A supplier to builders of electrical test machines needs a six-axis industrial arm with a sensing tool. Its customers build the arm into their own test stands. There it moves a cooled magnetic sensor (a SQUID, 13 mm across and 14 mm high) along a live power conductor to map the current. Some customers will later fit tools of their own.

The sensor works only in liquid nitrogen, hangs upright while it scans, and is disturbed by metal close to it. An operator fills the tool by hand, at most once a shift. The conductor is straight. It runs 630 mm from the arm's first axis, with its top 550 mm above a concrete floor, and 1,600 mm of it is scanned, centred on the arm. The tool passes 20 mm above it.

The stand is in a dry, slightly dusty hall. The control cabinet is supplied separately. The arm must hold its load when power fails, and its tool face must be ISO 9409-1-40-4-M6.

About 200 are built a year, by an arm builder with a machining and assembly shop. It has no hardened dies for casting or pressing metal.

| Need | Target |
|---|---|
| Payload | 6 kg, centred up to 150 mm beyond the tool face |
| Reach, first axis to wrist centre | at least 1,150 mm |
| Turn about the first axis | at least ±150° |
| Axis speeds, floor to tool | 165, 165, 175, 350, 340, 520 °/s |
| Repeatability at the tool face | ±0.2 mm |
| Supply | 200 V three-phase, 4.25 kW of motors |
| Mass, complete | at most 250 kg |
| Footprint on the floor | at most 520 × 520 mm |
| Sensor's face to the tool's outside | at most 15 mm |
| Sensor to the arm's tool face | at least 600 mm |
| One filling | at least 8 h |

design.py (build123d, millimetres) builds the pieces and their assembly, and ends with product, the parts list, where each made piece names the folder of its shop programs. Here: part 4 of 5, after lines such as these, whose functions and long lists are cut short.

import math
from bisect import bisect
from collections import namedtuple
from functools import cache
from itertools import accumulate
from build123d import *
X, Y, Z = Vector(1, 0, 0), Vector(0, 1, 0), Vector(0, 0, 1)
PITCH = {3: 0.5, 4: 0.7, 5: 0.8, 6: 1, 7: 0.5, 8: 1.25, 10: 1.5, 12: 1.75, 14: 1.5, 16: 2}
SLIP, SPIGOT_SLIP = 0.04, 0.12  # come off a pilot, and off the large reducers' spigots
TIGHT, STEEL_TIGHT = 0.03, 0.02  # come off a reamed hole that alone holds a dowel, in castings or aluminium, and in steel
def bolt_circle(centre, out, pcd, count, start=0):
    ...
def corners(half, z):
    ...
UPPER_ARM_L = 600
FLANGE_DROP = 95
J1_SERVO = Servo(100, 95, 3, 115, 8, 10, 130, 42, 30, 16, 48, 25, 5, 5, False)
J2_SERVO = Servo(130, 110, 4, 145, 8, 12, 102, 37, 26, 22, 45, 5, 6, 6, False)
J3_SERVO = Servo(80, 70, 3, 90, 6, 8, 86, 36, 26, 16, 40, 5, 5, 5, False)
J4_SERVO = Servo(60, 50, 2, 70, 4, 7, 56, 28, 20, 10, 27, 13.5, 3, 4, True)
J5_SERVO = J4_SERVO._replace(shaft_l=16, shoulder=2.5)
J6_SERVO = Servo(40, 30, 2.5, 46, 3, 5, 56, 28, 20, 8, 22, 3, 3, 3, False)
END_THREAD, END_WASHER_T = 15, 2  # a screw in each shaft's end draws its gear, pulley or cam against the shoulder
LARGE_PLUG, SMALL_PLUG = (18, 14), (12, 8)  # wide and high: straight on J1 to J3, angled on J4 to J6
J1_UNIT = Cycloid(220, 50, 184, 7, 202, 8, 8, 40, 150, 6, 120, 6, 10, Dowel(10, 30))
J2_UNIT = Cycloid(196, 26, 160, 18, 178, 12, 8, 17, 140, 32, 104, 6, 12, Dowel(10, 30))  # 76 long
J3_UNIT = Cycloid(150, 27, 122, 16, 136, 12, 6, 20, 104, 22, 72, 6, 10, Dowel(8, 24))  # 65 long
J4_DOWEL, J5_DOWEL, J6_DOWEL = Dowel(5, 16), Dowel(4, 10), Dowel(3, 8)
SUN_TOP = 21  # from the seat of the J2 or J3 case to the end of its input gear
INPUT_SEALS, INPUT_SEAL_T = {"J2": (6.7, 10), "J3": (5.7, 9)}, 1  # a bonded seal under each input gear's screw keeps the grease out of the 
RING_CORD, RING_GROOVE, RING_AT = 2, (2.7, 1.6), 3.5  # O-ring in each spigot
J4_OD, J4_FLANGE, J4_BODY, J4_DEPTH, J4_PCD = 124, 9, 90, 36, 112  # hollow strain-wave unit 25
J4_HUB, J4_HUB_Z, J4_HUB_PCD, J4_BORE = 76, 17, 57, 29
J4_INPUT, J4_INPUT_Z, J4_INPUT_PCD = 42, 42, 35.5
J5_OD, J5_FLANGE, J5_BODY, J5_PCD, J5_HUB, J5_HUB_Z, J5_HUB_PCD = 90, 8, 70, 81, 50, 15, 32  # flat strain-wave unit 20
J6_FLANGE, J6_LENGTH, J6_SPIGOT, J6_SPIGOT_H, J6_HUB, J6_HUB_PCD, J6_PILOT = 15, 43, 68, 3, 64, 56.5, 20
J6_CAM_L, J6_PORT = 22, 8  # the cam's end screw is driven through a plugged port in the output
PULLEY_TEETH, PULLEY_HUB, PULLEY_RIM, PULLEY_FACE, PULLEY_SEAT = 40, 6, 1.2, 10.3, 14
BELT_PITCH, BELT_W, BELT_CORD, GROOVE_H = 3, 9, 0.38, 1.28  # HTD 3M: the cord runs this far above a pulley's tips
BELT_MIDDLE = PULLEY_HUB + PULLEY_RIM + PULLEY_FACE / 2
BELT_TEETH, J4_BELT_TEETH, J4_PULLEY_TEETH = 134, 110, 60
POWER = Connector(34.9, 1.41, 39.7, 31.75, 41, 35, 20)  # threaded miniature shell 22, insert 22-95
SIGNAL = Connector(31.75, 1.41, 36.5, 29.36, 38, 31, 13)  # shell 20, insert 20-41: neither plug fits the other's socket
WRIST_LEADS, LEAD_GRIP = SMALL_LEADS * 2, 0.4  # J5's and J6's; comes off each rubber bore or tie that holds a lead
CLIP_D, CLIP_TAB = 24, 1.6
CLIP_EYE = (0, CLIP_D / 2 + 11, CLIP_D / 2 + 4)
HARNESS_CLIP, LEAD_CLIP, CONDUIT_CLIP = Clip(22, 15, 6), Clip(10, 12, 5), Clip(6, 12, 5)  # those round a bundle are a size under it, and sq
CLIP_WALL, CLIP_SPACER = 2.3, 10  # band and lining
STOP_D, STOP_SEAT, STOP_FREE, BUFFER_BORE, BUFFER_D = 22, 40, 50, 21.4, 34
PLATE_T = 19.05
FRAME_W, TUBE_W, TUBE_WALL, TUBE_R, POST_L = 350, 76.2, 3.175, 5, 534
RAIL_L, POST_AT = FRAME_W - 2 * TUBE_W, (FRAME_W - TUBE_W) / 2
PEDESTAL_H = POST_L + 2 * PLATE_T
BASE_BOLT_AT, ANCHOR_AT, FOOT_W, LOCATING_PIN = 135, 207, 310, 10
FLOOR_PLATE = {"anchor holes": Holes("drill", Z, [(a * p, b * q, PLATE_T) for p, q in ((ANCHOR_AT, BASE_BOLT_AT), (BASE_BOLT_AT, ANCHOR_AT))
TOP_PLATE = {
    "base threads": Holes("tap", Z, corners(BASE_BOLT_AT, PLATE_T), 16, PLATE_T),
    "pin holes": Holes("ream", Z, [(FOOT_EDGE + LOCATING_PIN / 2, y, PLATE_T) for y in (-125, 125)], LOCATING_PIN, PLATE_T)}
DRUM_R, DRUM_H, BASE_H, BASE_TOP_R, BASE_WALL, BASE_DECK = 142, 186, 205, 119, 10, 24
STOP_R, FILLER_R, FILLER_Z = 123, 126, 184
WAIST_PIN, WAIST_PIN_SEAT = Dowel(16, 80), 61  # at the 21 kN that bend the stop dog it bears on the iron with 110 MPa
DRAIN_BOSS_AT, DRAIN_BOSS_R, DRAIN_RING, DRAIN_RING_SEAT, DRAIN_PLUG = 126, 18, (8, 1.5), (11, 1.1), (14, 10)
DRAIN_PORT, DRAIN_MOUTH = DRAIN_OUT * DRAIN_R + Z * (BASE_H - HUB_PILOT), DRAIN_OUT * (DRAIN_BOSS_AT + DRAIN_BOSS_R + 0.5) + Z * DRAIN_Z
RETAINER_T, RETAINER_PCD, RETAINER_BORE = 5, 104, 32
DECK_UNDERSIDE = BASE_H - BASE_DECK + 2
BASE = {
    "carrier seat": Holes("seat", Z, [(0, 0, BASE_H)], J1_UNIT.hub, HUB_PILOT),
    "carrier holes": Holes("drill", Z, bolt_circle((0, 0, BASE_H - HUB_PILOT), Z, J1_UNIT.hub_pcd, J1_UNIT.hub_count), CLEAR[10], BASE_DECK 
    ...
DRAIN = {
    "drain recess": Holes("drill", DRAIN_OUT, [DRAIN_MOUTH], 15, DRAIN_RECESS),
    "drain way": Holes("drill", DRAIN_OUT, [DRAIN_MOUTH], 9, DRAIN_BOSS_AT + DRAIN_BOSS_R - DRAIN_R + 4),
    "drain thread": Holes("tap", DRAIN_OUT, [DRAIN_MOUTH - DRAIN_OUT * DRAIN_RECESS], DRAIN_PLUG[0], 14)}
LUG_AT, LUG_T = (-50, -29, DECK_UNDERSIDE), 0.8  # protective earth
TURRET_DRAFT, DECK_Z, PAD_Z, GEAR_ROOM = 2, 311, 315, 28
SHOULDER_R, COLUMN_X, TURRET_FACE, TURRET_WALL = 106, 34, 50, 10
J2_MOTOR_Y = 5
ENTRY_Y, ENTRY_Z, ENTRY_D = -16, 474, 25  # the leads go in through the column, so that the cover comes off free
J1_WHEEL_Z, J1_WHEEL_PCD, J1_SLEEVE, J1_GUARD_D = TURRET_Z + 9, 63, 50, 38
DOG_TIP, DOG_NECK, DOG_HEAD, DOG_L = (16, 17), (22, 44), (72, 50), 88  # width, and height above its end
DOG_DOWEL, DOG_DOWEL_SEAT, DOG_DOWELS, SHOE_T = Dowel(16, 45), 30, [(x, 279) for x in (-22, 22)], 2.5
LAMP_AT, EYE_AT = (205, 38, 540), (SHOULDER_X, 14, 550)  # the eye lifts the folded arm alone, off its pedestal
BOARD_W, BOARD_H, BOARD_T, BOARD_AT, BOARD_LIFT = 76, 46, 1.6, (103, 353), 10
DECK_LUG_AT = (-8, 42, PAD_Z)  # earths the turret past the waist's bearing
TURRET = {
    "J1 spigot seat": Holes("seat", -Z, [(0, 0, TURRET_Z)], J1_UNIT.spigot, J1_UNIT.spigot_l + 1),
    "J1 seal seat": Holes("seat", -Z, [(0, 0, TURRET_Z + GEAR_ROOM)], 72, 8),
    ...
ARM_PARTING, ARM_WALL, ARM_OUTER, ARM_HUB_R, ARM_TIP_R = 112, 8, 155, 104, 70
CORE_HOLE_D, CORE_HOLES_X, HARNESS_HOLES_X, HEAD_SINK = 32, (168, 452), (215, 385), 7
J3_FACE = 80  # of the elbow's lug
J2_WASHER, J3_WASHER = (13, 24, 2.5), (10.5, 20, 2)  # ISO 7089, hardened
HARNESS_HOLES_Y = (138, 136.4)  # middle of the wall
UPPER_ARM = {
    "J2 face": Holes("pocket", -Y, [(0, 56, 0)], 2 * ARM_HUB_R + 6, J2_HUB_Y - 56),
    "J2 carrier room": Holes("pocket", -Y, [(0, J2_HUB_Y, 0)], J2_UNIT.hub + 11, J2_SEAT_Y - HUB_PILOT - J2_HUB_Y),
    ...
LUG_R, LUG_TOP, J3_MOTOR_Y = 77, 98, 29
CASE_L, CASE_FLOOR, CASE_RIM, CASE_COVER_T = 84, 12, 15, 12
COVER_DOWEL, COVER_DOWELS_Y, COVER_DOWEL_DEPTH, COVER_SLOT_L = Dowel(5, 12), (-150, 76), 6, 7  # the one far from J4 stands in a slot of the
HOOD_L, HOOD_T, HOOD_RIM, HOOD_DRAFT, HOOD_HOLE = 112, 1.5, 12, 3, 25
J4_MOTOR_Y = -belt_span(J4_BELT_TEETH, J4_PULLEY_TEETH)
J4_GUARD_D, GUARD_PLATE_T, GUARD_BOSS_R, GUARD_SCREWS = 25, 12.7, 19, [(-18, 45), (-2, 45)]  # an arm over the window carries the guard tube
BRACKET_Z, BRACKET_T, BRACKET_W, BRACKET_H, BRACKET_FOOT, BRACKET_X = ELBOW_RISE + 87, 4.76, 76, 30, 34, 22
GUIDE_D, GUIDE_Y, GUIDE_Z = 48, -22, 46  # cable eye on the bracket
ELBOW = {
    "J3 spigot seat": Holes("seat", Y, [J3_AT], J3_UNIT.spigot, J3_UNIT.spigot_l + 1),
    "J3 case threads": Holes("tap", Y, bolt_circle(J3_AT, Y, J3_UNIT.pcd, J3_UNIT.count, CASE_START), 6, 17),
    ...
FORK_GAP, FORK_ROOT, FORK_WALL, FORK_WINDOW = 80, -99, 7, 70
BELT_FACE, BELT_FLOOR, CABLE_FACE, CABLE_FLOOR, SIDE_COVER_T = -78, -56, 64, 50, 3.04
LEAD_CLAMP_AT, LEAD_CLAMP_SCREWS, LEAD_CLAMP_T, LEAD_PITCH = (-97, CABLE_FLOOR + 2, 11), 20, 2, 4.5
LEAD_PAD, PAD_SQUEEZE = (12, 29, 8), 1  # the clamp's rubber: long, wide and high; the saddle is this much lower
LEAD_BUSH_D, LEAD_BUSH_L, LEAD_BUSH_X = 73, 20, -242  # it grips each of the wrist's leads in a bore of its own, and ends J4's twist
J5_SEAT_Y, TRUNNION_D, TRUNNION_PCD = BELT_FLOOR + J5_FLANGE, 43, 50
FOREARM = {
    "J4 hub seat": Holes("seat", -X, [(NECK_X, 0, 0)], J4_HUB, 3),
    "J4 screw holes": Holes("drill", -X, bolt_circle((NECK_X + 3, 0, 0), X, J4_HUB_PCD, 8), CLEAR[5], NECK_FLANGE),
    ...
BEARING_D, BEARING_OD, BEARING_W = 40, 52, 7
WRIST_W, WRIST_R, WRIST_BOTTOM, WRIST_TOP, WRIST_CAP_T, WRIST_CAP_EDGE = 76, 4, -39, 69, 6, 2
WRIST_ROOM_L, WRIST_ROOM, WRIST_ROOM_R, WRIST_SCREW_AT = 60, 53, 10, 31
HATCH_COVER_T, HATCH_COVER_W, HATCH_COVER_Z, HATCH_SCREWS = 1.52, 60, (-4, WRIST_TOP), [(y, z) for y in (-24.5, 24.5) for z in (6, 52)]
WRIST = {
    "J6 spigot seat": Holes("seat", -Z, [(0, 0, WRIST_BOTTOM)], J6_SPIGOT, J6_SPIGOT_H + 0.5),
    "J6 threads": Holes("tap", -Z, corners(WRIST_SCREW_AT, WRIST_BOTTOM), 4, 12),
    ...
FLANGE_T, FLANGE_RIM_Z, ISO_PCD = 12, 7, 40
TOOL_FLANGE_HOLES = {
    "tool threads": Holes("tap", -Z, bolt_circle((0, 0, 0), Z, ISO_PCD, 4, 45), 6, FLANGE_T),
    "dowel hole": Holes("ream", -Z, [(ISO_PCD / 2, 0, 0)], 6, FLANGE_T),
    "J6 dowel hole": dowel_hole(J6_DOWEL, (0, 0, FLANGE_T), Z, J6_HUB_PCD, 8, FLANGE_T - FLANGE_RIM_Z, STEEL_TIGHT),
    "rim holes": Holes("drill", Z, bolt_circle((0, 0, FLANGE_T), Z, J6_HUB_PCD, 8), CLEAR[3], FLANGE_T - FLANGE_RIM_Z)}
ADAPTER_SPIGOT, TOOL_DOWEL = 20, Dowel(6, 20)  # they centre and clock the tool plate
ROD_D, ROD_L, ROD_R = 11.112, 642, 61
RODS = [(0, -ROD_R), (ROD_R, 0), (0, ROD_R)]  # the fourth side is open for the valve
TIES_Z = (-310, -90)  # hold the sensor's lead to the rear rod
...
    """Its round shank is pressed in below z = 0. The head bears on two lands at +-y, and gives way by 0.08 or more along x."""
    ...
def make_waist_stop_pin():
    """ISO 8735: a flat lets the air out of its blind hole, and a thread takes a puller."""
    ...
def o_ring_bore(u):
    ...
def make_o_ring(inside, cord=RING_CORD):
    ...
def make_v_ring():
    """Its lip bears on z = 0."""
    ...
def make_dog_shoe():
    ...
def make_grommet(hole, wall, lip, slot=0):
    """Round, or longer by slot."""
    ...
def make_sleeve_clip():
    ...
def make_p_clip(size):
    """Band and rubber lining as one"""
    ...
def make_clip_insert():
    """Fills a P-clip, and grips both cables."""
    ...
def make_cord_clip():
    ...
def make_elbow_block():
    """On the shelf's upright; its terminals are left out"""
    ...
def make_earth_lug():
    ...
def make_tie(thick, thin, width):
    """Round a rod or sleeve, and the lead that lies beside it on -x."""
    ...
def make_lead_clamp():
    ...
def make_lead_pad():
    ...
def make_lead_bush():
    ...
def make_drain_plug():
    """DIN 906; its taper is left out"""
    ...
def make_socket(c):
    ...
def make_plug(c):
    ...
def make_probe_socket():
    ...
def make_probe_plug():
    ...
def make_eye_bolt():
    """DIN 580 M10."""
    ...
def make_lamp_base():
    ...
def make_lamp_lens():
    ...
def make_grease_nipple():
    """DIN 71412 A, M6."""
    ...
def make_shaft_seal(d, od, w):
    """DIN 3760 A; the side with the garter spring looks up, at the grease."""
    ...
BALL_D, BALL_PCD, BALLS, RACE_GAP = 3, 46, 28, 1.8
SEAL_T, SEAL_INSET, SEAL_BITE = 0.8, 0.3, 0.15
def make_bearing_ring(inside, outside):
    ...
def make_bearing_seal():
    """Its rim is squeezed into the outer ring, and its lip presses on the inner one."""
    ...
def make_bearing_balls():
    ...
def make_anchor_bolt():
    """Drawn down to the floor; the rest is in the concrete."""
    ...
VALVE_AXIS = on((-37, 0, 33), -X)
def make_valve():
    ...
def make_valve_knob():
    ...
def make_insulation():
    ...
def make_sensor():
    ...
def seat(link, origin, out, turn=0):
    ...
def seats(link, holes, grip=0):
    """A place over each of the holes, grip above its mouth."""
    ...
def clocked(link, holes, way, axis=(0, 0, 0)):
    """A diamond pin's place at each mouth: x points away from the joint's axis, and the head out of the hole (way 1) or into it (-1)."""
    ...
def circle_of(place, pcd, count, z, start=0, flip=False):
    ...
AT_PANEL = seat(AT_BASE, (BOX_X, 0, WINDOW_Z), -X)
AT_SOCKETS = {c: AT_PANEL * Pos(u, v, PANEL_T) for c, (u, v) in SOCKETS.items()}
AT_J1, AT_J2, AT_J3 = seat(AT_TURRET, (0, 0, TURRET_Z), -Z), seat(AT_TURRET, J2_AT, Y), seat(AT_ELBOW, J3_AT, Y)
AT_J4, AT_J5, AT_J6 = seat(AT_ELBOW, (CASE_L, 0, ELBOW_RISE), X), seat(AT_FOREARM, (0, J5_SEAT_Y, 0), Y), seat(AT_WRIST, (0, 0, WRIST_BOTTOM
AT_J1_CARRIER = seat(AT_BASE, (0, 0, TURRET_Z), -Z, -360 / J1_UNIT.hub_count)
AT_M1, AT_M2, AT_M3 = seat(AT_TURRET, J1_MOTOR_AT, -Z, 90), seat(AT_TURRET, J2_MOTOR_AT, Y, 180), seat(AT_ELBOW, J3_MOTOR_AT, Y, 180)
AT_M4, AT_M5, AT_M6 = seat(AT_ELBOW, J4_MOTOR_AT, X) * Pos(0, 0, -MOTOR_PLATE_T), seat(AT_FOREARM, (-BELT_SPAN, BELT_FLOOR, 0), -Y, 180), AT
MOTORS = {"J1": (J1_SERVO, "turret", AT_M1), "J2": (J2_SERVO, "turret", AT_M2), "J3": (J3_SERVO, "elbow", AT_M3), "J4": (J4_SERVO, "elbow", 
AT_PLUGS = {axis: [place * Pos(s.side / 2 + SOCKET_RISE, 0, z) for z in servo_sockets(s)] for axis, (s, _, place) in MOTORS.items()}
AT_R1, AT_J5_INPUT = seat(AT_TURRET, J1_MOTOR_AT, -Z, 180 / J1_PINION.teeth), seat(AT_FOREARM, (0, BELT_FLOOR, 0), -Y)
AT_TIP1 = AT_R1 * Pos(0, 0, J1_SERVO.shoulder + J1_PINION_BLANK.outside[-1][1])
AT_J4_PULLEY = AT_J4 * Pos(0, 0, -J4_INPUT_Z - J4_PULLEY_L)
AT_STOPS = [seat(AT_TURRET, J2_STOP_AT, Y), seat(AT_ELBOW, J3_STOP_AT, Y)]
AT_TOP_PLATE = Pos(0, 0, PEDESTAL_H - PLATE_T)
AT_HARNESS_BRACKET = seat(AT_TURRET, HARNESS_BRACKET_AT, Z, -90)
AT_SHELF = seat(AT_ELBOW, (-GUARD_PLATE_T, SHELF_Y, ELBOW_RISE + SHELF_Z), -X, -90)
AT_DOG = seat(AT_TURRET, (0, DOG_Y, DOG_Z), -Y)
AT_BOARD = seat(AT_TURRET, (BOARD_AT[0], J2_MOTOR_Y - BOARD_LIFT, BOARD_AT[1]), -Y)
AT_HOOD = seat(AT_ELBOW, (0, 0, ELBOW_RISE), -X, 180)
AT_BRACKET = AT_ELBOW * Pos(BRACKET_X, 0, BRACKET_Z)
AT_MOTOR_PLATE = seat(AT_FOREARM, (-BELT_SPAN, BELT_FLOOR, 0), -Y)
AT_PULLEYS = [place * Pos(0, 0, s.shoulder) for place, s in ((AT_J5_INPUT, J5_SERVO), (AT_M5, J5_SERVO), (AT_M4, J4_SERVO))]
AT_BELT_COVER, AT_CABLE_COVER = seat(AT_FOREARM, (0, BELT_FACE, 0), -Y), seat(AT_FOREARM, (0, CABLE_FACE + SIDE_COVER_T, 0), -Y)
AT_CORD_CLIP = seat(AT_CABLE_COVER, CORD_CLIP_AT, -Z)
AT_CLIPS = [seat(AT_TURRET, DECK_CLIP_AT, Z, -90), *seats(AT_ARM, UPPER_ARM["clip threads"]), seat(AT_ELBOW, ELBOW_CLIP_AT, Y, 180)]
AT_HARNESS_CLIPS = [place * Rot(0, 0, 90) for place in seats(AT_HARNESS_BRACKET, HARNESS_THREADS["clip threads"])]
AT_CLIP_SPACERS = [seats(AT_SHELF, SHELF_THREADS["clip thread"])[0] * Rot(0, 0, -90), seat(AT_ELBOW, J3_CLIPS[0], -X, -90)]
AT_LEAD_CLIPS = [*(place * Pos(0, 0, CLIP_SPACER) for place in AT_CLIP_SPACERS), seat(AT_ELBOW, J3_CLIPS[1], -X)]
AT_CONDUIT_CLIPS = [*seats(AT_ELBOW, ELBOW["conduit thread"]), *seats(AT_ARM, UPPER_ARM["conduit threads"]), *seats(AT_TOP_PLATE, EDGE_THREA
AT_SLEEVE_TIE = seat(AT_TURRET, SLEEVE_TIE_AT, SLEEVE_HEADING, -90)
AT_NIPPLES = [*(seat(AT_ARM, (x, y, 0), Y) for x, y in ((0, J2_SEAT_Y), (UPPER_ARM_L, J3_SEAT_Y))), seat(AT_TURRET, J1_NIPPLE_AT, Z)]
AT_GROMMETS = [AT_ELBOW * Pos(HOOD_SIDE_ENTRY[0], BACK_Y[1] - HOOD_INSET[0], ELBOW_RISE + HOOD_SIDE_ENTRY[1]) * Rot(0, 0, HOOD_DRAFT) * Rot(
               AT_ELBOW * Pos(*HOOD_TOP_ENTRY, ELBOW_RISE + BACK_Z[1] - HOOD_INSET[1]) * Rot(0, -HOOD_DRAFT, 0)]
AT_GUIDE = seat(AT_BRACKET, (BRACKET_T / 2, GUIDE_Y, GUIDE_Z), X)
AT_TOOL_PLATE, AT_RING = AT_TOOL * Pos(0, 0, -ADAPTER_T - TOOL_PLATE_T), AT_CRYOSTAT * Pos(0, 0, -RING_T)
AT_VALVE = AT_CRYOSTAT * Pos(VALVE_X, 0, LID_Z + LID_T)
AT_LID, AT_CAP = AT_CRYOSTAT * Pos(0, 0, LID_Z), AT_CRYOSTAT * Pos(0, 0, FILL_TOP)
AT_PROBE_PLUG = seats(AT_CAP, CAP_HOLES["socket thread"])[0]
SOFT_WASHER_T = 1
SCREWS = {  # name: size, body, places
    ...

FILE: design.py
    "Cable cover screw": ("ISO7380 M3x8", "forearm", seats(AT_FOREARM, FOREARM["cable cover threads"], SIDE_COVER_T)),
    "J5 output screw": ("ISO4762 M4x12", "wrist", circle_of(seat(AT_WRIST, (0, 0, 0), Y), J5_HUB_PCD, 8, -WRIST_ROOM / 2)),
    "J6 motor screw": ("ISO4762 M3x10", "wrist", circle_of(AT_M6, J6_SERVO.pcd, 4, -J6_SERVO.flange, 45, True)),
    "J6 case screw": ("ISO4762 M4x25", "wrist", seats(AT_WRIST, WRIST["J6 threads"], J6_FLANGE)),
    "J6 cam screw": ("ISO4762 M3x12", "J6 rotor", [AT_J6 * Pos(0, 0, J6_CAM_L)]),
    "Hatch screw": ("ISO7380 M3x6", "wrist", seats(AT_WRIST, WRIST["hatch threads"], HATCH_COVER_T)),
    "Wrist cap screw": ("ISO4762 M3x10", "wrist", seats(AT_WRIST, WRIST["cap threads"], WRIST_CAP_T - 3.5)),
    "J6 port plug": (f"ISO4762 M{J6_PORT}x10", "tool", [AT_J6 * Pos(0, 0, J6_LENGTH - 2)]),
    "Flange screw": ("ISO4762 M3x10", "tool", circle_of(AT_TOOL, J6_HUB_PCD, 8, FLANGE_RIM_Z, flip=True)),
    "Tool screw": ("ISO4762 M6x25", "tool", seats(AT_TOOL_PLATE, TOOL_PLATE["flange holes"])),
    "Upper rod screw": ("ISO10642 M6x20", "tool", seats(AT_TOOL_PLATE, TOOL_PLATE["rod holes"])),
    "Lower rod screw": ("ISO10642 M6x25", "tool", seats(AT_RING, TOOL_RING["rod holes"])),
    "Lid screw": ("ISO7380 M4x6", "tool", seats(AT_LID, LID_HOLES["spare threads"])),
    "Jacket screw": ("ISO7380 M4x20", "tool", seats(AT_RING, TOOL_RING["jacket holes"]))}

# A pilot centres each link on its reducer, and the tool on its flange, so the dowel beside it is a diamond pin, which only clocks it
DIAMOND_PINS = {  # name: size, body, the piece that it is pressed into, and where its middle lies
    "J1 dowel": (J1_UNIT.dowel, "base", "J1 carrier", clocked(AT_BASE, BASE["dowel hole"], -1)),
    "J2 dowel": (J2_UNIT.dowel, "upper arm", "J2 carrier", clocked(AT_ARM, UPPER_ARM["J2 dowel hole"], -1)),
    "J3 dowel": (J3_UNIT.dowel, "upper arm", "J3 carrier", clocked(AT_ARM, UPPER_ARM["J3 dowel hole"], -1, (UPPER_ARM_L, 0, 0))),
    "J4 dowel": (J4_DOWEL, "forearm", "Forearm", clocked(AT_FOREARM, FOREARM["J4 dowel hole"], 1)),
    "J5 dowel": (J5_DOWEL, "wrist", "Wrist body", clocked(AT_WRIST, WRIST["J5 dowel hole"], 1)),
    "J6 dowel": (J6_DOWEL, "tool", "Tool flange", clocked(AT_TOOL, TOOL_FLANGE_HOLES["J6 dowel hole"], 1)),
    "Tool dowel": (TOOL_DOWEL, "tool", "Tool flange", clocked(AT_TOOL, TOOL_FLANGE_HOLES["dowel hole"], 1))}
OVERSIZE = {"Tool dowel": STEEL_TIGHT}  # the flange keeps ISO 9409's 6 H7, so the interference goes onto the shank
DOWELS = {**DIAMOND_PINS, "Dog dowel": (DOG_DOWEL, "turret", "Turret", seats(AT_TURRET, TURRET["dog dowel holes"], DOG_DOWEL.length / 2 - DOG_DOWEL_SEAT))}


def screws(name):
    size, _, places = SCREWS[name]
    return [place * make_screw(size) for place in places]


def dowels(name):
    size, _, _, places = DOWELS[name]
    if name in DIAMOND_PINS:
        return [place * make_diamond_pin(*size, OVERSIZE.get(name, 0)) for place in places]
    return [place * Pos(0, 0, -size.length / 2) * make_dowel(*size) for place in places]


def motor_plugs(size, k):
    return [AT_PLUGS[axis][k] * make_motor_plug(size, k) for axis, (s, _, _) in MOTORS.items() if plug_size(s) == size]


if __name__ == "__main__":
    post, rail, pulley, end_washer, clip, insert = make_post(), make_rail(), make_pulley(True), make_ring(4.3, 16, END_WASHER_T), make_sleeve_clip(), make_clip_insert()
    spacer, nipple, grommet = make_ring(3.2, 6, BOARD_LIFT), make_grease_nipple(), make_grommet(HOOD_HOLE, HOOD_T, GROMMET_LIP)
    stop_pin, buffer, j2_washer, j3_washer = make_stop_pin(), make_ring(BUFFER_BORE, BUFFER_D, STOP_FREE - 2), make_ring(*J2_WASHER), make_ring(*J3_WASHER)
    pin, dowel, rod, anchor = make_dowel(LOCATING_PIN, 30), make_dowel(*COVER_DOWEL), make_rod(), make_anchor_bolt()
    soft_washer, slot_grommet, tie = make_ring(5, 10, SOFT_WASHER_T), make_grommet(CORE_HOLE_D, ARM_WALL + 1, GROMMET_LIP, CORE_HOLE_D), make_tie(ROD_D, SENSOR_LEAD, 2.5)
    harness_clip, lead_clip, conduit_clip = make_p_clip(HARNESS_CLIP), make_p_clip(LEAD_CLIP), make_p_clip(CONDUIT_CLIP)
    clip_spacer, bearing_seal = make_ring(5.3, 10, CLIP_SPACER), make_bearing_seal()
    rail_places = [Rot(0, 0, turn) * Pos(0, -POST_AT, z) * Rot(0, 90, 0) for z in (PLATE_T + POST_L - TUBE_W / 2, PLATE_T + TUBE_W / 2) for turn in (0, 90, 180, 270)]
    assembly = Compound(children=[
        Pos(0, 0, 0) * make_floor_plate(),  # Floor plate-1
        *[Pos(x, y, z) * post for x, y, z in corners(POST_AT, PEDESTAL_H / 2)],  # Post
        rail_places[0] * make_front_rail(),  # Front rail-1
        *[place * rail for place in rail_places[1:]],  # Rail
        AT_TOP_PLATE * make_top_plate(),  # Top plate-1
        *[place * pin for place in seats(AT_TOP_PLATE, TOP_PLATE["pin holes"], -16)],  # Locating pin
        AT_BASE * make_base(),  # Base-1
        AT_PANEL * make_connector_plate(),  # Connector plate-1
        AT_SOCKETS[SIGNAL] * make_socket(SIGNAL),  # Socket-1
        AT_SOCKETS[SIGNAL] * make_plug(SIGNAL),  # Plug-1
        AT_SOCKETS[POWER] * make_socket(POWER),  # Power socket-1
        AT_SOCKETS[POWER] * make_plug(POWER),  # Power plug-1
        AT_BASE * Pos(0, 0, DECK_UNDERSIDE - RETAINER_T) * make_cable_retainer(),  # Cable retainer-1
        seat(AT_BASE, LUG_AT, -Z) * make_earth_lug(),  # Earth lug-1
        seat(AT_TURRET, DECK_LUG_AT, Z) * make_earth_lug(),  # Earth lug-2
        AT_BASE * Pos(0, STOP_R, BASE_H - WAIST_PIN_SEAT) * make_waist_stop_pin(),  # Waist stop pin-1
        AT_BASE * Pos(DRAIN_PORT - Z * DRAIN_RING_SEAT[1] / 2) * make_o_ring(*DRAIN_RING),  # Drain O-ring-1
        seats(AT_BASE, DRAIN["drain thread"], -1)[0] * make_drain_plug(),  # Drain plug-1
        AT_J1 * make_cycloid_case(J1_UNIT),  # J1 reducer-1
        AT_J1_CARRIER * make_cycloid_carrier(J1_UNIT, J1_SLEEVE + 0.1),  # J1 carrier-1
        AT_J1 * make_j1_input(),  # J1 input-1
        AT_J1 * Pos(0, 0, -RING_AT) * make_o_ring(o_ring_bore(J1_UNIT)),  # J1 O-ring-1
        AT_TURRET * Pos(0, 0, J1_WHEEL_Z) * make_j1_centre_gear(),  # J1 centre gear-1
        AT_TURRET * make_turret(),  # Turret-1
        AT_J1 * Pos(0, 0, -GEAR_ROOM - 8) * make_shaft_seal(J1_SLEEVE, 72, 8),  # J1 shaft seal-1
        AT_TURRET * Pos(0, 0, PAD_Z) * make_j1_guard_tube(),  # J1 guard tube-1
        AT_M1 * make_servo_motor(J1_SERVO),  # J1 motor-1
        AT_R1 * make_servo_rotor(J1_SERVO),  # J1 rotor-1
        AT_M1 * make_servo_brake(J1_SERVO),  # J1 brake-1
        AT_M1 * make_servo_encoder(J1_SERVO),  # J1 encoder-1
        AT_TIP1 * Rot(180, 0, 0) * make_j1_pinion(),  # J1 pinion-1
        AT_TIP1 * make_ring(5.3, 22, END_WASHER_T),  # J1 end washer-1
        AT_DOG * make_stop_dog(),  # Stop dog-1
        AT_DOG * make_dog_shoe(),  # Dog shoe-1
        *[place * stop_pin for place in AT_STOPS],  # Stop pin
        *[place * buffer for place in AT_STOPS],  # Stop buffer
        AT_HARNESS_BRACKET * make_harness_bracket(),  # Harness bracket-1
        *[place * harness_clip for place in AT_HARNESS_CLIPS],  # Harness clip
        AT_J2 * make_cycloid_case(J2_UNIT),  # J2 reducer-1
        seat(AT_ARM, (0, TURRET_FACE, 0), Y) * make_cycloid_carrier(J2_UNIT, 35.1),  # J2 carrier-1
        AT_J2 * Rot(0, 0, 180) * make_cycloid_input(J2_SERVO, 35, J2_MOTOR_Y - TURRET_FACE),  # J2 input-1
        AT_J2 * Pos(0, 0, SUN_TOP) * make_ring(*INPUT_SEALS["J2"], INPUT_SEAL_T),  # J2 input seal-1
        AT_J2 * Pos(0, 0, -RING_AT) * make_o_ring(o_ring_bore(J2_UNIT)),  # J2 O-ring-1
        AT_M2 * Pos(0, 0, 7) * make_shaft_seal(35, 52, 7),  # J2 shaft seal-1
        AT_M2 * make_servo_motor(J2_SERVO),  # J2 motor-1

        AT_M2 * make_servo_rotor(J2_SERVO),  # J2 rotor-1
        AT_M2 * make_servo_brake(J2_SERVO),  # J2 brake-1
        AT_M2 * make_servo_encoder(J2_SERVO),  # J2 encoder-1
        *[place * spacer for place in seats(AT_TURRET, TURRET["board threads"])],  # Board spacer
        AT_BOARD * make_battery_board(),  # Battery board-1
        AT_TURRET * make_shoulder_cover(),  # Shoulder cover-1
        seat(AT_TURRET, (COLUMN_X + TURRET_WALL / 2 + 0.2, ENTRY_Y, ENTRY_Z), -X) * make_grommet(ENTRY_D, TURRET_WALL, GROMMET_LIP),  # Column grommet-1
        *[AT_TURRET * Location(p) * soft_washer for p in cover_screw_planes()],  # Cover washer
        seat(AT_TURRET, EYE_AT, Z, 30) * make_eye_bolt(),  # Eye bolt-1
        AT_TURRET * Pos(LAMP_AT) * make_lamp_base(),  # Lamp base-1
        AT_TURRET * Pos(LAMP_AT) * make_lamp_lens(),  # Lamp lens-1
        *[place * clip for place in AT_CLIPS],  # Sleeve clip
        *[place * Pos(CLIP_EYE) * Rot(turn, 0, 0) * insert for place, turn in zip(AT_CLIPS, (0, 180, 180, 180))],  # Clip insert
        *[place * conduit_clip for place in AT_CONDUIT_CLIPS],  # Conduit clip
        AT_SLEEVE_TIE * make_tie(SLEEVE_D - LEAD_GRIP, CONDUIT_CLIP.d - LEAD_GRIP, 4.8),  # Sleeve tie-1
        AT_ARM * make_upper_arm(),  # Upper arm-1
        *[place * j2_washer for place in seats(AT_ARM, UPPER_ARM["J2 head seats"], -UPPER_ARM["J2 head seats"].depth)],  # J2 washer
        *[place * j3_washer for place in seats(AT_ARM, UPPER_ARM["J3 head seats"], -UPPER_ARM["J3 head seats"].depth)],  # J3 washer
        *[seat(AT_ARM, (x, y, 0), Y) * slot_grommet for x, y in zip(HARNESS_HOLES_X, HARNESS_HOLES_Y)],  # Slot grommet
        *[place * nipple for place in AT_NIPPLES],  # Grease nipple
        AT_J3 * make_cycloid_case(J3_UNIT),  # J3 reducer-1
        seat(AT_ARM, (UPPER_ARM_L, J3_FACE, 0), Y) * make_cycloid_carrier(J3_UNIT, 30.1),  # J3 carrier-1
        AT_J3 * Rot(0, 0, 180) * make_cycloid_input(J3_SERVO, 30, J3_MOTOR_Y - J3_FACE),  # J3 input-1
        AT_J3 * Pos(0, 0, SUN_TOP) * make_ring(*INPUT_SEALS["J3"], INPUT_SEAL_T),  # J3 input seal-1
        AT_J3 * Pos(0, 0, -RING_AT) * make_o_ring(o_ring_bore(J3_UNIT)),  # J3 O-ring-1
        AT_M3 * Pos(0, 0, 16) * make_shaft_seal(30, 47, 7),  # J3 shaft seal-1
        AT_ELBOW * make_elbow_housing(),  # Elbow housing-1
        AT_M3 * make_servo_motor(J3_SERVO),  # J3 motor-1
        AT_M3 * make_servo_rotor(J3_SERVO),  # J3 rotor-1
        AT_M3 * make_servo_brake(J3_SERVO),  # J3 brake-1
        AT_M3 * make_servo_encoder(J3_SERVO),  # J3 encoder-1
        AT_M4 * make_servo_motor(J4_SERVO),  # J4 motor-1
        AT_M4 * make_servo_rotor(J4_SERVO),  # J4 rotor-1
        AT_M4 * make_servo_brake(J4_SERVO),  # J4 brake-1
        AT_M4 * make_servo_encoder(J4_SERVO),  # J4 encoder-1
        AT_M4 * make_j4_motor_plate(),  # J4 motor plate-1
        AT_PULLEYS[2] * Pos(-J4_MOTOR_Y, 0, BELT_MIDDLE) * make_belt(J4_BELT_TEETH, J4_PULLEY_TEETH),  # J4 belt-1
        AT_SHELF * make_terminal_shelf(),  # Terminal shelf-1
        AT_SHELF * make_elbow_block(),  # Elbow terminal block-1
        *[place * clip_spacer for place in AT_CLIP_SPACERS],  # Clip spacer
        *[place * lead_clip for place in AT_LEAD_CLIPS],  # Lead clip
        AT_HOOD * make_j4_guard_plate(),  # J4 guard plate-1
        AT_HOOD * Pos(0, 0, GUARD_PLATE_T) * make_j4_guard_tube(),  # J4 guard tube-1
        AT_J4_PULLEY * make_j4_pulley(),  # J4 pulley-1
        AT_J4 * make_j4_reducer(),  # J4 reducer-1
        AT_J4 * make_j4_output(),  # J4 output-1
        AT_J4 * make_j4_wave_generator(),  # J4 wave generator-1
        *[place * dowel for place in seats(AT_ELBOW, ELBOW["dowel holes"], -7)],  # Cover dowel
        AT_J4 * make_elbow_cover(),  # Elbow cover-1
        AT_HOOD * make_motor_hood(),  # Motor hood-1
        *[place * grommet for place in AT_GROMMETS],  # Grommet
        AT_BRACKET * make_cable_bracket(),  # Cable bracket-1
        AT_GUIDE * make_grommet(GUIDE_D, BRACKET_T, 5),  # Cable eye-1
        AT_FOREARM * make_forearm(),  # Forearm-1
        AT_J4 * Pos(0, 0, CASE_COVER_T) * make_v_ring(),  # V-ring-1
        seat(AT_FOREARM, (FORK_ROOT, 0, 0), X) * make_fork_lid(),  # Fork lid-1
        AT_J5 * make_j5_reducer(),  # J5 reducer-1
        seat(AT_WRIST, (0, J5_SEAT_Y, 0), Y) * make_j5_output(),  # J5 output-1
        AT_J5_INPUT * make_j5_wave_generator(),  # J5 wave generator-1
        AT_MOTOR_PLATE * make_motor_plate(),  # Motor plate-1
        AT_M5 * make_servo_motor(J5_SERVO),  # J5 motor-1
        AT_M5 * make_servo_rotor(J5_SERVO),  # J5 rotor-1
        AT_M5 * make_servo_brake(J5_SERVO),  # J5 brake-1
        AT_M5 * make_servo_encoder(J5_SERVO),  # J5 encoder-1
        AT_PULLEYS[0] * make_pulley(False),  # Plain pulley-1
        *[place * pulley for place in AT_PULLEYS[1:]],  # Pulley
        *[place * Pos(0, 0, PULLEY_SEAT) * end_washer for place in AT_PULLEYS],  # Pulley washer
        AT_PULLEYS[0] * Pos(0, 0, BELT_MIDDLE) * make_belt(BELT_TEETH, PULLEY_TEETH),  # Belt-1
        AT_BELT_COVER * make_belt_cover(),  # Belt cover-1
        seat(AT_FOREARM, (0, CABLE_FLOOR, 0), Y) * make_trunnion(),  # Trunnion-1
        seat(AT_FOREARM, LEAD_CLAMP_AT, Y) * make_lead_clamp(),  # Lead clamp-1
        seat(AT_FOREARM, LEAD_CLAMP_AT, Y) * Pos(0, 0, -PAD_SQUEEZE / 2) * make_lead_pad(),  # Lead pad-1
        seat(AT_FOREARM, (LEAD_BUSH_X, 0, 0), X) * make_lead_bush(),  # Lead bush-1
        seat(AT_FOREARM, (0, WRIST_W / 2, 0), -Y) * make_bearing_ring(BEARING_D, BALL_PCD - RACE_GAP),  # Bearing inner ring-1
        seat(AT_WRIST, (0, WRIST_W / 2, 0), -Y) * make_bearing_ring(BALL_PCD + RACE_GAP, BEARING_OD),  # Bearing outer ring-1
        seat(AT_WRIST, (0, WRIST_W / 2, 0), -Y) * make_bearing_balls(),  # Bearing balls-1
        *[seat(AT_WRIST, (0, WRIST_W / 2 - depth, 0), -Y) * bearing_seal for depth in (SEAL_INSET, BEARING_W - SEAL_INSET - SEAL_T)],  # Bearing seal
        AT_CABLE_COVER * make_cable_cover(),  # Cable cover-1
        AT_CORD_CLIP * make_cord_clip(),  # Cord clip-1
        AT_WRIST * make_wrist_body(),  # Wrist body-1
        AT_WRIST * Pos(0, 0, WRIST_TOP) * make_wrist_cap(),  # Wrist cap-1
        seat(AT_WRIST, (-WRIST_W / 2 - HATCH_COVER_T, 0, 0), X) * make_hatch_cover(),  # Hatch cover-1
        AT_J6 * make_j6_reducer(),  # J6 reducer-1
        seat(AT_TOOL, (0, 0, FLANGE_DROP + WRIST_BOTTOM), -Z, -45) * make_j6_output(),  # J6 output-1
        AT_J6 * Rot(0, 0, 180) * make_j6_wave_generator(),  # J6 wave generator-1
        AT_M6 * make_servo_motor(J6_SERVO),  # J6 motor-1
        AT_M6 * make_servo_rotor(J6_SERVO),  # J6 rotor-1
        AT_M6 * make_servo_brake(J6_SERVO),  # J6 brake-1
        AT_M6 * make_servo_encoder(J6_SERVO),  # J6 encoder-1
        AT_TOOL * make_tool_flange(),  # Tool flange-1
        *dowels("Tool dowel"),  # Tool dowel
        AT_TOOL * make_tool_adapter(),  # Tool adapter-1
        AT_TOOL_PLATE * make_tool_plate(),  # Tool plate-1
        *[AT_CRYOSTAT * Pos(x, y) * rod for x, y in RODS],  # Rod
        AT_RING * make_tool_ring(),  # Tool ring-1
        *[AT_TOOL * Pos(0, ROD_R, z) * tie for z in TIES_Z],  # Lead tie
        AT_CRYOSTAT * make_jacket_foot(),  # Jacket foot-1
        AT_CRYOSTAT * Pos(0, 0, JACKET_Z) * make_jacket(),  # Jacket-1
        AT_LID * make_jacket_lid(),  # Jacket lid-1
        AT_CRYOSTAT * make_nose(),  # Nose-1
        AT_CRYOSTAT * make_inner_vessel(),  # Inner vessel-1
        AT_CRYOSTAT * Pos(0, 0, SEAT_Z) * make_sensor_seat(),  # Sensor seat-1
        AT_CRYOSTAT * make_inner_lid(),  # Inner lid-1
        AT_CRYOSTAT * make_insulation(),  # Insulation-1
        AT_CRYOSTAT * Pos(0, 0, COLD_Z) * make_ring(28, 66, WRAP_T),  # Top insulation-1
        AT_CRYOSTAT * Pos(0, 0, COLD_Z + WRAP_T) * make_ring(28, 34, 7),  # Getter-1
        AT_CRYOSTAT * Pos(0, 0, COLD_Z) * make_cold_neck(),  # Cold neck-1
        AT_CRYOSTAT * Pos(0, 0, FILL_Z) * make_neck_tube(),  # Neck tube-1
        seat(AT_CRYOSTAT, (FILL_D / 2 - FILL_WALL, 0, VENT_Z), X) * make_vent_pipe(),  # Vent pipe-1
        AT_CAP * make_probe_cap(),  # Probe cap-1
        AT_CAP * Pos(0, 0, CAP_GROOVE_Z) * make_o_ring(*CAP_RING),  # Cap O-ring-1
        seats(AT_CAP, CAP_HOLES["key hole"], -4)[0] * make_dowel(*CAP_KEY),  # Cap key-1
        AT_PROBE_PLUG * make_probe_socket(),  # Probe socket-1
        AT_PROBE_PLUG * make_probe_plug(),  # Probe plug-1
        AT_CRYOSTAT * Pos(0, 0, PROBE_Z) * make_probe_stem(),  # Probe stem-1
        AT_CRYOSTAT * Pos(0, 0, PROBE_Z + 3.5 - SENSOR_H) * make_sensor(),  # Sensor-1
        AT_VALVE * make_valve(),  # Vacuum valve-1
        AT_VALVE * Location(VALVE_AXIS) * make_valve_knob(),  # Valve knob-1
        *[place * anchor for place in seats(Pos(), FLOOR_PLATE["anchor holes"])],  # Anchor bolt
        *motor_plugs(LARGE_PLUG, 0),  # Large winding plug
        *motor_plugs(LARGE_PLUG, 1),  # Large brake plug
        *motor_plugs(LARGE_PLUG, 2),  # Large encoder plug
        *motor_plugs(SMALL_PLUG, 0),  # Small winding plug
        *motor_plugs(SMALL_PLUG, 1),  # Small brake plug
        *motor_plugs(SMALL_PLUG, 2),  # Small encoder plug
        *dowels("J1 dowel"),  # J1 dowel
        *dowels("Dog dowel"),  # Dog dowel
        *dowels("J2 dowel"),  # J2 dowel
        *dowels("J3 dowel"),  # J3 dowel
        *dowels("J4 dowel"),  # J4 dowel
        *dowels("J5 dowel"),  # J5 dowel
        *dowels("J6 dowel"),  # J6 dowel
        *screws("Base screw"),  # Base screw
        *screws("Earth screw"),  # Earth screw
        *screws("Connector plate screw"),  # Connector plate screw
        *screws("Socket screw"),  # Socket screw
        *screws("Retainer screw"),  # Retainer screw
        *screws("Lug screw"),  # Lug screw
        *screws("Deck lug screw"),  # Deck lug screw
        *screws("Turret vent screw"),  # Turret vent screw
        *screws("Elbow vent screw"),  # Elbow vent screw
        *screws("Elbow clip screw"),  # Elbow clip screw
        *screws("J1 carrier screw"),  # J1 carrier screw
        *screws("J1 case screw"),  # J1 case screw
        *screws("J1 gear screw"),  # J1 gear screw
        *screws("J1 pinion screw"),  # J1 pinion screw
        *screws("J1 motor screw"),  # J1 motor screw
        *screws("Stop dog screw"),  # Stop dog screw
        *screws("Shoe screw"),  # Shoe screw
        *screws("Harness bracket screw"),  # Harness bracket screw
        *screws("Harness clip screw"),  # Harness clip screw
        *screws("J2 input screw"),  # J2 input screw
        *screws("J3 input screw"),  # J3 input screw
        *screws("J2 case screw"),  # J2 case screw
        *screws("J2 motor screw"),  # J2 motor screw
        *screws("Board screw"),  # Board screw
        *screws("Shoulder cover screw"),  # Shoulder cover screw
        *screws("Deck clip screw"),  # Deck clip screw
        *screws("J2 carrier screw"),  # J2 carrier screw
        *screws("J3 carrier screw"),  # J3 carrier screw
        *screws("Arm clip screw"),  # Arm clip screw
        *screws("J3 case screw"),  # J3 case screw
        *screws("J3 motor screw"),  # J3 motor screw
        *screws("J4 motor screw"),  # J4 motor screw
        *screws("J4 plate screw"),  # J4 plate screw
        *screws("Guard plate screw"),  # Guard plate screw
        *screws("Elbow block screw"),  # Elbow block screw
        *screws("Shelf clip screw"),  # Shelf clip screw
        *screws("Hood clip screw"),  # Hood clip screw
        *screws("J3 clip screw"),  # J3 clip screw
        *screws("Elbow conduit screw"),  # Elbow conduit screw
        *screws("Arm conduit screw"),  # Arm conduit screw
        *screws("Pedestal conduit screw"),  # Pedestal conduit screw
        *screws("J4 rotor screw"),  # J4 rotor screw
        *screws("J5 rotor screw"),  # J5 rotor screw
        *screws("J5 input screw"),  # J5 input screw
        *screws("J4 pulley screw"),  # J4 pulley screw
        *screws("J4 case screw"),  # J4 case screw
        *screws("Elbow cover screw"),  # Elbow cover screw
        *screws("Hood screw"),  # Hood screw
        *screws("Bracket screw"),  # Bracket screw
        *screws("Forearm screw"),  # Forearm screw
        *screws("Fork lid screw"),  # Fork lid screw
        *screws("J5 case screw"),  # J5 case screw
        *screws("Motor plate screw"),  # Motor plate screw
        *screws("J5 motor screw"),  # J5 motor screw
        *screws("Trunnion screw"),  # Trunnion screw
        *screws("Lead clamp screw"),  # Lead clamp screw
        *screws("Belt cover screw"),  # Belt cover screw
        *screws("Inspection screw"),  # Inspection screw
        *screws("Small inspection screw"),  # Small inspection screw
        *screws("Cord clip screw"),  # Cord clip screw
        *screws("Cable cover screw"),  # Cable cover screw
        *screws("J5 output screw"),  # J5 output screw
        *screws("J6 motor screw"),  # J6 motor screw
        *screws("J6 case screw"),  # J6 case screw
        *screws("J6 cam screw"),  # J6 cam screw
        *screws("Hatch screw"),  # Hatch screw
        *screws("Wrist cap screw"),  # Wrist cap screw
        *screws("J6 port plug"),  # J6 port plug
        *screws("Flange screw"),  # Flange screw
        *screws("Tool screw"),  # Tool screw
        *screws("Upper rod screw"),  # Upper rod screw
        *screws("Lower rod screw"),  # Lower rod screw
        *screws("Lid screw"),  # Lid screw
        *screws("Jacket screw"),  # Jacket screw
    ])

    PAINT, ALUMINIUM, LAMINATE = "#d4d3cc paint", "aluminium", "#8f8c80 plastic"
    STEEL, IRON, CAST_ALLOY, ALLOY, SHEET_ALLOY, GEAR_STEEL = "mild steel S235", "cast iron", "aluminium A356", "aluminium 6061-T6", "aluminium 5052-H32", "case-hardening steel 16MnCr5"
    GLASS_EPOXY = "phenolic laminate"
    made = {
        "Floor plate": (STEEL, PAINT), "Post": (STEEL, PAINT), "Rail": (STEEL, PAINT), "Front rail": (STEEL, PAINT), "Top plate": (STEEL, PAINT),
        "Base": (IRON, PAINT), "Connector plate": (STEEL, PAINT), "Cable retainer": ("acetal (POM)", "white plastic"),
        "Turret": (IRON, PAINT), "Shoulder cover": ("ABS V0", "#d4d3cc plastic"), "Stop dog": ("structural steel S355", PAINT), "Stop pin": ("alloy steel 42CrMo4", "blackened steel"), "Battery board": ("FR4", "green plastic"),
        "J1 pinion": (GEAR_STEEL, "steel"), "J1 centre gear": (GEAR_STEEL, "steel"), "J1 guard tube": ("acetal (POM)", "white plastic"), "Harness bracket": (STEEL, PAINT),
        "Upper arm": (CAST_ALLOY, PAINT), "Elbow housing": (CAST_ALLOY, PAINT), "Elbow cover": (ALLOY, PAINT), "Motor hood": ("ABS V0", "#d4d3cc plastic"), "Cable bracket": (STEEL, PAINT),
        "J4 pulley": (ALLOY, ALUMINIUM), "J4 motor plate": (SHEET_ALLOY, ALUMINIUM), "J4 guard tube": (ALLOY, ALUMINIUM), "J4 guard plate": (ALLOY, ALUMINIUM), "Terminal shelf": (STEEL, PAINT),
        "Forearm": (CAST_ALLOY, PAINT), "Belt cover": (SHEET_ALLOY, PAINT), "Cable cover": (SHEET_ALLOY, PAINT), "Fork lid": (SHEET_ALLOY, PAINT), "Motor plate": (SHEET_ALLOY, ALUMINIUM),
        "Trunnion": ("steel C45", "blackened steel"), "Wrist body": (ALLOY, PAINT), "Wrist cap": (ALLOY, PAINT), "Hatch cover": (SHEET_ALLOY, PAINT), "Tool flange": ("steel C45", "blackened steel"),
        "Tool adapter": (ALLOY, ALUMINIUM), "Tool plate": (ALLOY, ALUMINIUM), "Rod": (ALLOY, ALUMINIUM), "Tool ring": (ALLOY, ALUMINIUM),
        "Jacket foot": (ALLOY, ALUMINIUM), "Jacket": (ALLOY, ALUMINIUM), "Jacket lid": (ALLOY, ALUMINIUM), "Nose": (GLASS_EPOXY, LAMINATE),
        "Inner vessel": (GLASS_EPOXY, LAMINATE), "Inner lid": (GLASS_EPOXY, LAMINATE), "Cold neck": (GLASS_EPOXY, LAMINATE), "Neck tube": ("stainless steel 316", "stainless steel"),
        "Vent pipe": ("stainless steel 316", "stainless steel"), "Probe cap": (ALLOY, ALUMINIUM), "Probe stem": (GLASS_EPOXY, LAMINATE), "Sensor seat": (GLASS_EPOXY, LAMINATE)}
    pieces = {name: {"folder": name.lower().replace(" ", "_"), "material": material, "finish": finish} for name, (material, finish) in made.items()}

    def thread(d, z0, z1, male=False, pitch=None, x=0, y=0):
        return {"male": male, "d": d, "pitch": pitch or PITCH[d], "from": [x, y, z0], "to": [x, y, z1]}

    def tapped(d, pcd, count, z0, z1, start=0):
        return [thread(d, z0, z1, x=x, y=y) for x, y, _ in bolt_circle((0, 0, 0), Z, pcd, count, start)]

    def end_thread(s):
        return [thread(s.end_screw, s.shaft_l, s.shaft_l - END_THREAD)]

    def buy(name, sold_as, finish, grams, threads=(), material="steel", **more):
        pieces[name] = {"bought": sold_as, "material": material, "finish": finish, "grams": round(grams, 1), **({"threads": list(threads)} if threads else {}), **more}

    # The J1 and J6 motors close a grease room: their shafts have an oil seal, and their flanges are set in liquid gasket
    for axis, s, rating, grams in (("J1", J1_SERVO, "1.5 kW, 4.8 N m, 8.2 A, oil-sealed shaft", 6500), ("J2", J2_SERVO, "1.5 kW, 4.8 N m, 8.2 A", 8200), ("J3", J3_SERVO, "750 W, 2.4 N m, 4 A", 3100),
                                   ("J4", J4_SERVO, "200 W, 0.64 N m, 1.5 A, tapped flange, long shaft", 1300), ("J5", J5_SERVO, "200 W, 0.64 N m, 1.5 A, tapped flange, short shaft", 1300), ("J6", J6_SERVO, "100 W, 0.32 N m, 0.9 A, oil-sealed shaft", 650)):
        sold_as = f"AC servo motor 200 V, {rating}, {s.side} square, with 24 V brake and absolute encoder"
        buy(f"{axis} motor", sold_as, "black paint", 0.56 * grams, tapped(s.screw, s.pcd, 4, 0, -s.flange, 45) * s.tapped)
        buy(f"{axis} rotor", sold_as, "bright steel", 0.2 * grams, end_thread(s))
        buy(f"{axis} brake", sold_as, "black paint", 0.2 * grams)
        buy(f"{axis} encoder", sold_as, "dark grey plastic", 0.04 * grams, material="aluminium")
    plugs = {size: [f"{word} {use} plug" for use in ("winding", "brake", "encoder")] for size, word in ((LARGE_PLUG, "Large"), (SMALL_PLUG, "Small"))}
    for size, form, current, grams in ((LARGE_PLUG, "straight", 25, 6), (SMALL_PLUG, "angled", 5, 2.5)):
        for name, poles in zip(plugs[size], (f"4 poles, 250 V {current} A", "2 poles, 24 V", "9 poles, screened")):
            buy(name, f"keyed latching cable connector, {form}, {poles}", "black plastic", grams, material="PA6")
    for axis, u, rating, grams, seal, seal_grams in (("J1", J1_UNIT, "hollow, size 50, 32.54 to 1, 490 N m", 14600, "50 x 72 x 8", 37.1), ("J2", J2_UNIT, "size 40, 121 to 1, 412 N m", 9300, "35 x 52 x 7", 17.9), ("J3", J3_UNIT, "size 20, 121 to 1, 167 N m", 4700, "30 x 47 x 7", 15.8)):
        sold_as, top = f"two-stage cycloidal reducer with angular-contact main bearings, {rating}", u.length + u.proud
        case_share, input_share = (0.48, 0.04) if u is J1_UNIT else (0.3, 0.025)
        buy(f"{axis} reducer", sold_as, "blackened steel", case_share * grams)
        buy(f"{axis} carrier", sold_as, "blackened steel", (1 - case_share - input_share) * grams, tapped(u.hub_screw, u.hub_pcd, u.hub_count, top, top - 2 * u.hub_screw) + [thread(6, top, top - 10)] * (u is not J1_UNIT))
        buy(f"{axis} input", sold_as, "bright steel", input_share * grams, tapped(5, J1_WHEEL_PCD, 4, -9, -1) * (u is J1_UNIT))
        buy(f"{axis} shaft seal", f"rotary shaft seal {seal}, type A, nbr", "black rubber", seal_grams, material="rubber")
        pieces[f"{axis} O-ring"] = {"bought": f"ORING {o_ring_bore(u)}x{RING_CORD}", "material": "rubber NBR"}
    sold_as = "strain wave reducer with crossed roller bearing, hollow, tapped flange, size 25, 50 to 1, 39 N m"
    buy("J4 reducer", sold_as, "grey steel", 1400, tapped(5, J4_PCD, 6, 0, -J4_FLANGE, 30))
    buy("J4 output", sold_as, "bright steel", 550, tapped(5, J4_HUB_PCD, 8, J4_HUB_Z, J4_HUB_Z - 10))
    buy("J4 wave generator", sold_as, "bright steel", 250, tapped(3, J4_INPUT_PCD, 6, -J4_INPUT_Z, 6 - J4_INPUT_Z))
    sold_as = "strain wave reducer with crossed roller bearing, flat, input shaft, size 20, 100 to 1, 28 N m"
    buy("J5 reducer", sold_as, "grey steel", 380)
    buy("J5 output", sold_as, "bright steel", 170, tapped(4, J5_HUB_PCD, 8, J5_HUB_Z, J5_HUB_Z - 8))
    buy("J5 wave generator", sold_as, "bright steel", 100, end_thread(J5_SERVO))
    sold_as = "strain wave reducer with crossed roller bearing, square flange, size 17, 50 to 1, 16 N m"
    buy("J6 reducer", sold_as, "blackened steel", 850, tapped(3, J6_SERVO.pcd, 4, -J6_SPIGOT_H, 4, 45))
    buy("J6 output", sold_as, "blackened steel", 330, tapped(3, J6_HUB_PCD, 8, J6_LENGTH + 1, J6_LENGTH - 6) + [thread(J6_PORT, J6_LENGTH - 2, J6_CAM_L + 4)])
    buy("J6 wave generator", sold_as, "bright steel", 80)
    for name, flanges, grams in (("Pulley", "two flanges", 41), ("Plain pulley", "no flanges", 38)):
        buy(name, f"toothed pulley HTD 3M, 40 teeth, {flanges}, short hub, bore 10 with keyway, counterbored", ALUMINIUM, grams, material="aluminium 6061")
    for name, teeth in (("Belt", BELT_TEETH), ("J4 belt", J4_BELT_TEETH)):
        buy(name, f"timing belt round-tooth 3 mm, 9 wide, endless, {teeth * BELT_PITCH} long, {teeth} teeth", "black rubber", 0.06 * teeth, material="rubber", flexible=True)
    sold_as = "thin section bearing 6808-2RS, 40 x 52 x 7, radial, sealed on both sides, greased for life, 3.4 kN"
    buy("Bearing inner ring", sold_as, "ground steel", 13.3, material="bearing steel")
    buy("Bearing outer ring", sold_as, "ground steel", 15.1, material="bearing steel")
    buy("Bearing balls", sold_as, "brass", 3.5, material="steel balls in a brass cage")
    buy("Bearing seal", sold_as, "black rubber", 0.3, material="rubber NBR")
    buy("V-ring", "V-ring seal V-85A, nbr", "black rubber", 13, material="rubber NBR")
    buy("J1 end washer", "shaft end washer 5.3 x 22 x 2", "black steel", 5.6)
    for axis, (inside, outside) in INPUT_SEALS.items():
        buy(f"{axis} input seal", f"bonded seal M{MOTORS[axis][0].end_screw}, {inside} x {outside} x {INPUT_SEAL_T}, nitrile", "zinc steel", 0.3)
    buy("Pulley washer", "shaft end washer 4.3 x 16 x 2", "black steel", 2.9)
    for c, socket_name, plug_name, contacts, grams in ((SIGNAL, "Socket", "Plug", "shell 20, 41 contacts of size 20", 60), (POWER, "Power socket", "Power plug", "shell 22, 250 V, 6 contacts of 23 A and 26 of 7.5 A", 70)):
        buy(socket_name, f"keyed circular panel socket, square flange, with cable clamp, {contacts}", "dark grey paint", grams, [thread(c.shell, 8, 20, True, c.pitch)], "aluminium")
        buy(plug_name, f"keyed circular cable plug with clamp, {contacts}", "zinc steel", 1.8 * grams, [thread(c.shell, 8, 20, False, c.pitch)], "aluminium")
    buy("Elbow terminal block", "feed-through spring terminal block, shrouded, 3 tiers of 14 poles, pitch 5, 250 V 12 A", "green plastic", 110, material="PA6")
    buy("Drain plug", "taper screw plug DIN906 M14x1.5, steel, hexagon socket 7", "blackened steel", 10, [thread(DRAIN_PLUG[0], 0, -DRAIN_PLUG[1], True)])
    buy("Probe socket", "sealed push-pull socket, 6 poles, M7 x 0.5", "chrome", 1.2, [thread(7, 0, -5.5, True)], "brass")
    buy("Probe plug", "keyed push-pull cable connector, 6 poles", "chrome", 5, material="brass")
    buy("Anchor bolt", "concrete anchor M16 with hexagon head", "blackened steel", 70)  # weighed as drawn, without what is in the concrete
    buy("Stop buffer", f"urethane spring tube {BUFFER_BORE} x {BUFFER_D}, 90 Shore A, {STOP_FREE - 2} long", "black rubber", 30, material="rubber")

    buy("Dog shoe", f"urethane U-channel, {DOG_TIP[0]} inside, wall {SHOE_T}, {DOG_TIP[1]} long", "light grey rubber", 2.3, material="rubber")
    buy("Waist stop pin", f"hardened pull dowel with air flat {WAIST_PIN.d} m6 x {WAIST_PIN.length}, steel, ISO 8735", "ground steel", 121)
    buy("Dog dowel", f"hardened dowel pin {DOG_DOWEL.d} m6 x {DOG_DOWEL.length}, steel, ISO 8734", "ground steel", 70)
    for name, (size, *_) in DIAMOND_PINS.items():
        buy(name, f"hardened diamond dowel pin, shank {size.d + OVERSIZE.get(name, 0):g} m6, head {size.d - SLIP:g}, {size.length} long, steel", "ground steel", 0.0048 * size.d ** 2 * size.length)
    buy("Eye bolt", "eye bolt DIN580 M10, 230 kg, steel C15E, zinc-plated", "zinc steel", 93, [thread(10, 0, -17, True)])
    buy("Lamp base", "servo-on signal lamp 24 V 1 W, stud M8", "#d4d3cc plastic", 25, [thread(8, 0, -11, True)], "PC")
    buy("Lamp lens", "servo-on signal lamp 24 V 1 W, stud M8", "#261a1a plastic", 10, material="PC")
    buy("Grease nipple", "grease nipple M6, DIN 71412 A, straight", "zinc steel", 3.1, [thread(6, -5.5, 0, True)])
    buy("Sleeve clip", f"P-clip {CLIP_D} mm, band 15 wide, rubber-lined steel, M6", "black rubber", 19)
    for name, size, grams in (("Harness clip", HARNESS_CLIP, 17), ("Lead clip", LEAD_CLIP, 6.5), ("Conduit clip", CONDUIT_CLIP, 5)):
        buy(name, f"cushioned cable clip {size.d} mm, P form, steel band {size.band} wide with EPDM lining, for M{size.screw}", "black rubber", grams)
    buy("Clip spacer", f"aluminium round spacer M5 x {CLIP_SPACER}, plain, outside 10", ALUMINIUM, 1.5, material="aluminium")
    buy("Clip insert", f"split rubber cable clamp insert {CLIP_D}, for cables of 11 and 8", "black rubber", 5.5, material="rubber EPDM")
    buy("Cord clip", "moulded nylon cable clip, eye 3 mm, for an M4 screw", "black plastic", 0.5, material="PA6")
    buy("Grommet", f"split rubber grommet for a hole of {HOOD_HOLE}", "black rubber", 4, material="rubber")
    buy("Column grommet", f"split rubber grommet for a hole of {ENTRY_D}, wall {TURRET_WALL}", "black rubber", 4, material="rubber")
    buy("Cover washer", "rubber washer 5 x 10 x 1", "black rubber", 0.1, material="rubber EPDM")
    buy("Lead bush", f"slit rubber cable bung {LEAD_BUSH_D} x {LEAD_BUSH_L}, 50 Shore A, for four leads of 4 and two of 3", "black rubber", 92, material="rubber EPDM")
    sold_as = "saddle clamp with slit rubber insert, for six leads of 3 to 4"
    buy("Lead clamp", sold_as, "zinc steel", 11)
    buy("Lead pad", sold_as, "black rubber", 2.5, material="rubber EPDM")
    buy("Earth lug", "crimp ring terminal M5, angled, 2.5 mm2", "zinc steel", 1.5, material="copper")
    buy("Lead tie", "nylon tie 2.5 wide, tail cut off", "white plastic", 0.2, material="PA6")
    buy("Sleeve tie", "nylon cable tie 4.8 wide, tail cut off", "black plastic", 0.6, material="PA6")
    buy("Slot grommet", f"oblong rubber grommet for a slot of {2 * CORE_HOLE_D} x {CORE_HOLE_D}", "black rubber", 11, material="rubber")
    buy("Cable eye", f"rubber grommet for a hole of {GUIDE_D}", "black rubber", 10, material="rubber")
    buy("Board spacer", "spacer sleeve 3.2 x 6 x 10, nylon", "white plastic", 0.3, material="PA6")
    buy("Insulation", "multilayer insulation blanket, aluminised polyester, 20 layers", ALUMINIUM, 8, material="foam")
    buy("Top insulation", "multilayer insulation blanket, aluminised polyester, 20 layers, cut as a ring", ALUMINIUM, 1, material="foam")
    buy("Getter", "activated charcoal cloth, strip 7 wide", "black plastic", 1, material="felt")  # holds the vacuum once it is cold
    buy("Sensor", "encapsulated high-Tc SQUID gradiometer, 3 mm baseline", "black plastic", 3, material="epoxy")
    buy("Vacuum valve", "vacuum seal-off valve with relief, port M10", ALUMINIUM, 110, [thread(10, 0, -9, True)], "aluminium")
    buy("Valve knob", "vacuum seal-off valve with relief, port M10", "black plastic", 20, material="PA6")
    pieces |= {"Locating pin": {"bought": "ISO2338 10x30"}, "Cover dowel": {"bought": "ISO2338 5x12"}, "Cap key": {"bought": "ISO2338 2x6"},
               "Cap O-ring": {"bought": f"ORING {CAP_RING[0]}x{CAP_RING[1]}", "material": "silicone"}, "Drain O-ring": {"bought": f"ORING {DRAIN_RING[0]}x{DRAIN_RING[1]}", "material": "rubber NBR"},
               "J2 washer": {"bought": "ISO7089 M12"}, "J3 washer": {"bought": "ISO7089 M10"}}  # 300 HV
    # Screws go in with threadlocker; vent screws, the J6 port plug and the J1 motor's flange with liquid gasket. Neither is drawn
    pieces |= {name: {"bought": size, "finish": "stainless steel" if link == "tool" else "blackened steel"} for name, (size, link, _) in SCREWS.items()}

    counts = {"Anchor bolt": 8, "Post": 4, "Rail": 7, "Locating pin": 2, "Board spacer": 4, "Slot grommet": 2, "Lead tie": 2, "Earth lug": 2, "Cover dowel": 2, "Cover washer": 2, "Grommet": 2, "Rod": 3,
              "Dog dowel": 2, "Harness clip": 2, "Lead clip": 3, "Clip spacer": 2, "Bearing seal": 2, "J2 washer": 6, "J3 washer": 6}
    counts |= {name: len(places) for name, (_, _, places) in SCREWS.items()}

    def copies(*names):
        """All copies of the pieces named; a copy or group stands for itself."""
        return [c for name in names for c in ([f"{name}-{k + 1}" for k in range(counts.get(name, 1))] if name in pieces else [name])]

    def servo(axis):
        return [f"{axis} motor", f"{axis} brake", f"{axis} encoder"]

    def plugs_of(axis):
        return [f"{name}-{list(MOTORS).index(axis) % 3 + 1}" for name in plugs[plug_size(MOTORS[axis][0])]]

    bodies = {
        "base": copies("Floor plate", "Base", "J1 carrier"),
        "turret": copies("Turret", "J1 reducer", "J1 O-ring", "J1 shaft seal", "J1 guard tube", *servo("J1"), "Stop dog", "J2 reducer", "J2 O-ring", "J2 shaft seal", *servo("J2"),
                         "Board spacer", "Battery board", "Shoulder cover", "Column grommet", "Cover washer", "Eye bolt", "Lamp base", "Lamp lens", "Sleeve clip-1", "Grease nipple-3", "Earth lug-2",
                         "Clip insert-1", "Dog shoe", "Stop pin-1", "Stop buffer-1", "Harness bracket", "Harness clip", "Sleeve tie"),
        "upper arm": copies("Upper arm", "J2 carrier", "J3 carrier", "Grease nipple-1", "Grease nipple-2", "Slot grommet", "Sleeve clip-2", "Sleeve clip-3", "Clip insert-2", "Clip insert-3", "J2 washer", "J3 washer",
                            "Conduit clip-2", "Conduit clip-3"),
        "elbow": copies("Elbow housing", "J3 reducer", "J3 O-ring", "J3 shaft seal", *servo("J3"), *servo("J4"), "J4 guard tube", "J4 reducer", "Cover dowel", "Elbow cover", "Motor hood", "Grommet", "Cable bracket", "Cable eye", "Sleeve clip-4",
                        "Clip insert-4", "Stop pin-2", "Stop buffer-2", "J4 motor plate", "J4 belt", "J4 guard plate", "Terminal shelf", "Elbow terminal block", "Clip spacer", "Lead clip", "Conduit clip-1"),
        "forearm": copies("Forearm", "J4 output", "V-ring", "Fork lid", "J5 reducer", "Motor plate", *servo("J5"), "Belt", "Belt cover", "Trunnion", "Lead bush", "Lead clamp", "Lead pad", "Bearing inner ring", "Cable cover", "Cord clip"),
        "wrist": copies("Wrist body", "J5 output", "Bearing outer ring", "Bearing balls", "Bearing seal", "Wrist cap", "Hatch cover", "J6 reducer", *servo("J6")),
        "tool": copies("Tool flange", "J6 output", "Tool adapter", "Tool plate", "Rod", "Tool ring", "Jacket foot", "Jacket", "Jacket lid", "Nose", "Inner vessel", "Inner lid", "Insulation",
                       "Neck tube", "Vent pipe", "Probe cap", "Probe stem", "Sensor", "Vacuum valve", "Valve knob", "Lead tie",
                       "Top insulation", "Getter", "Cold neck", "Cap O-ring", "Cap key", "Probe socket", "Probe plug", "Sensor seat"),
        "J1 input": copies("J1 input", "J1 centre gear"), "J1 rotor": copies("J1 rotor", "J1 pinion", "J1 end washer"),
        "J2 rotor": copies("J2 rotor", "J2 input", "J2 input seal"), "J3 rotor": copies("J3 rotor", "J3 input", "J3 input seal"),
        "J4 input": copies("J4 wave generator", "J4 pulley"), "J4 rotor": copies("J4 rotor", "Pulley-2", "Pulley washer-3"),
        "J5 input": copies("J5 wave generator", "Plain pulley", "Pulley washer-1"), "J5 rotor": copies("J5 rotor", "Pulley-1", "Pulley washer-2"),
        "J6 rotor": copies("J6 rotor", "J6 wave generator")}
    for name, (_, link, *_) in (SCREWS | DOWELS).items():
        bodies[link] += copies(name)
    for axis, (_, link, _) in MOTORS.items():
        bodies[link] += plugs_of(axis)

    def point(place, p=(0, 0, 0)):
        return [round(v, 4) for v in (place * Pos(p)).position]
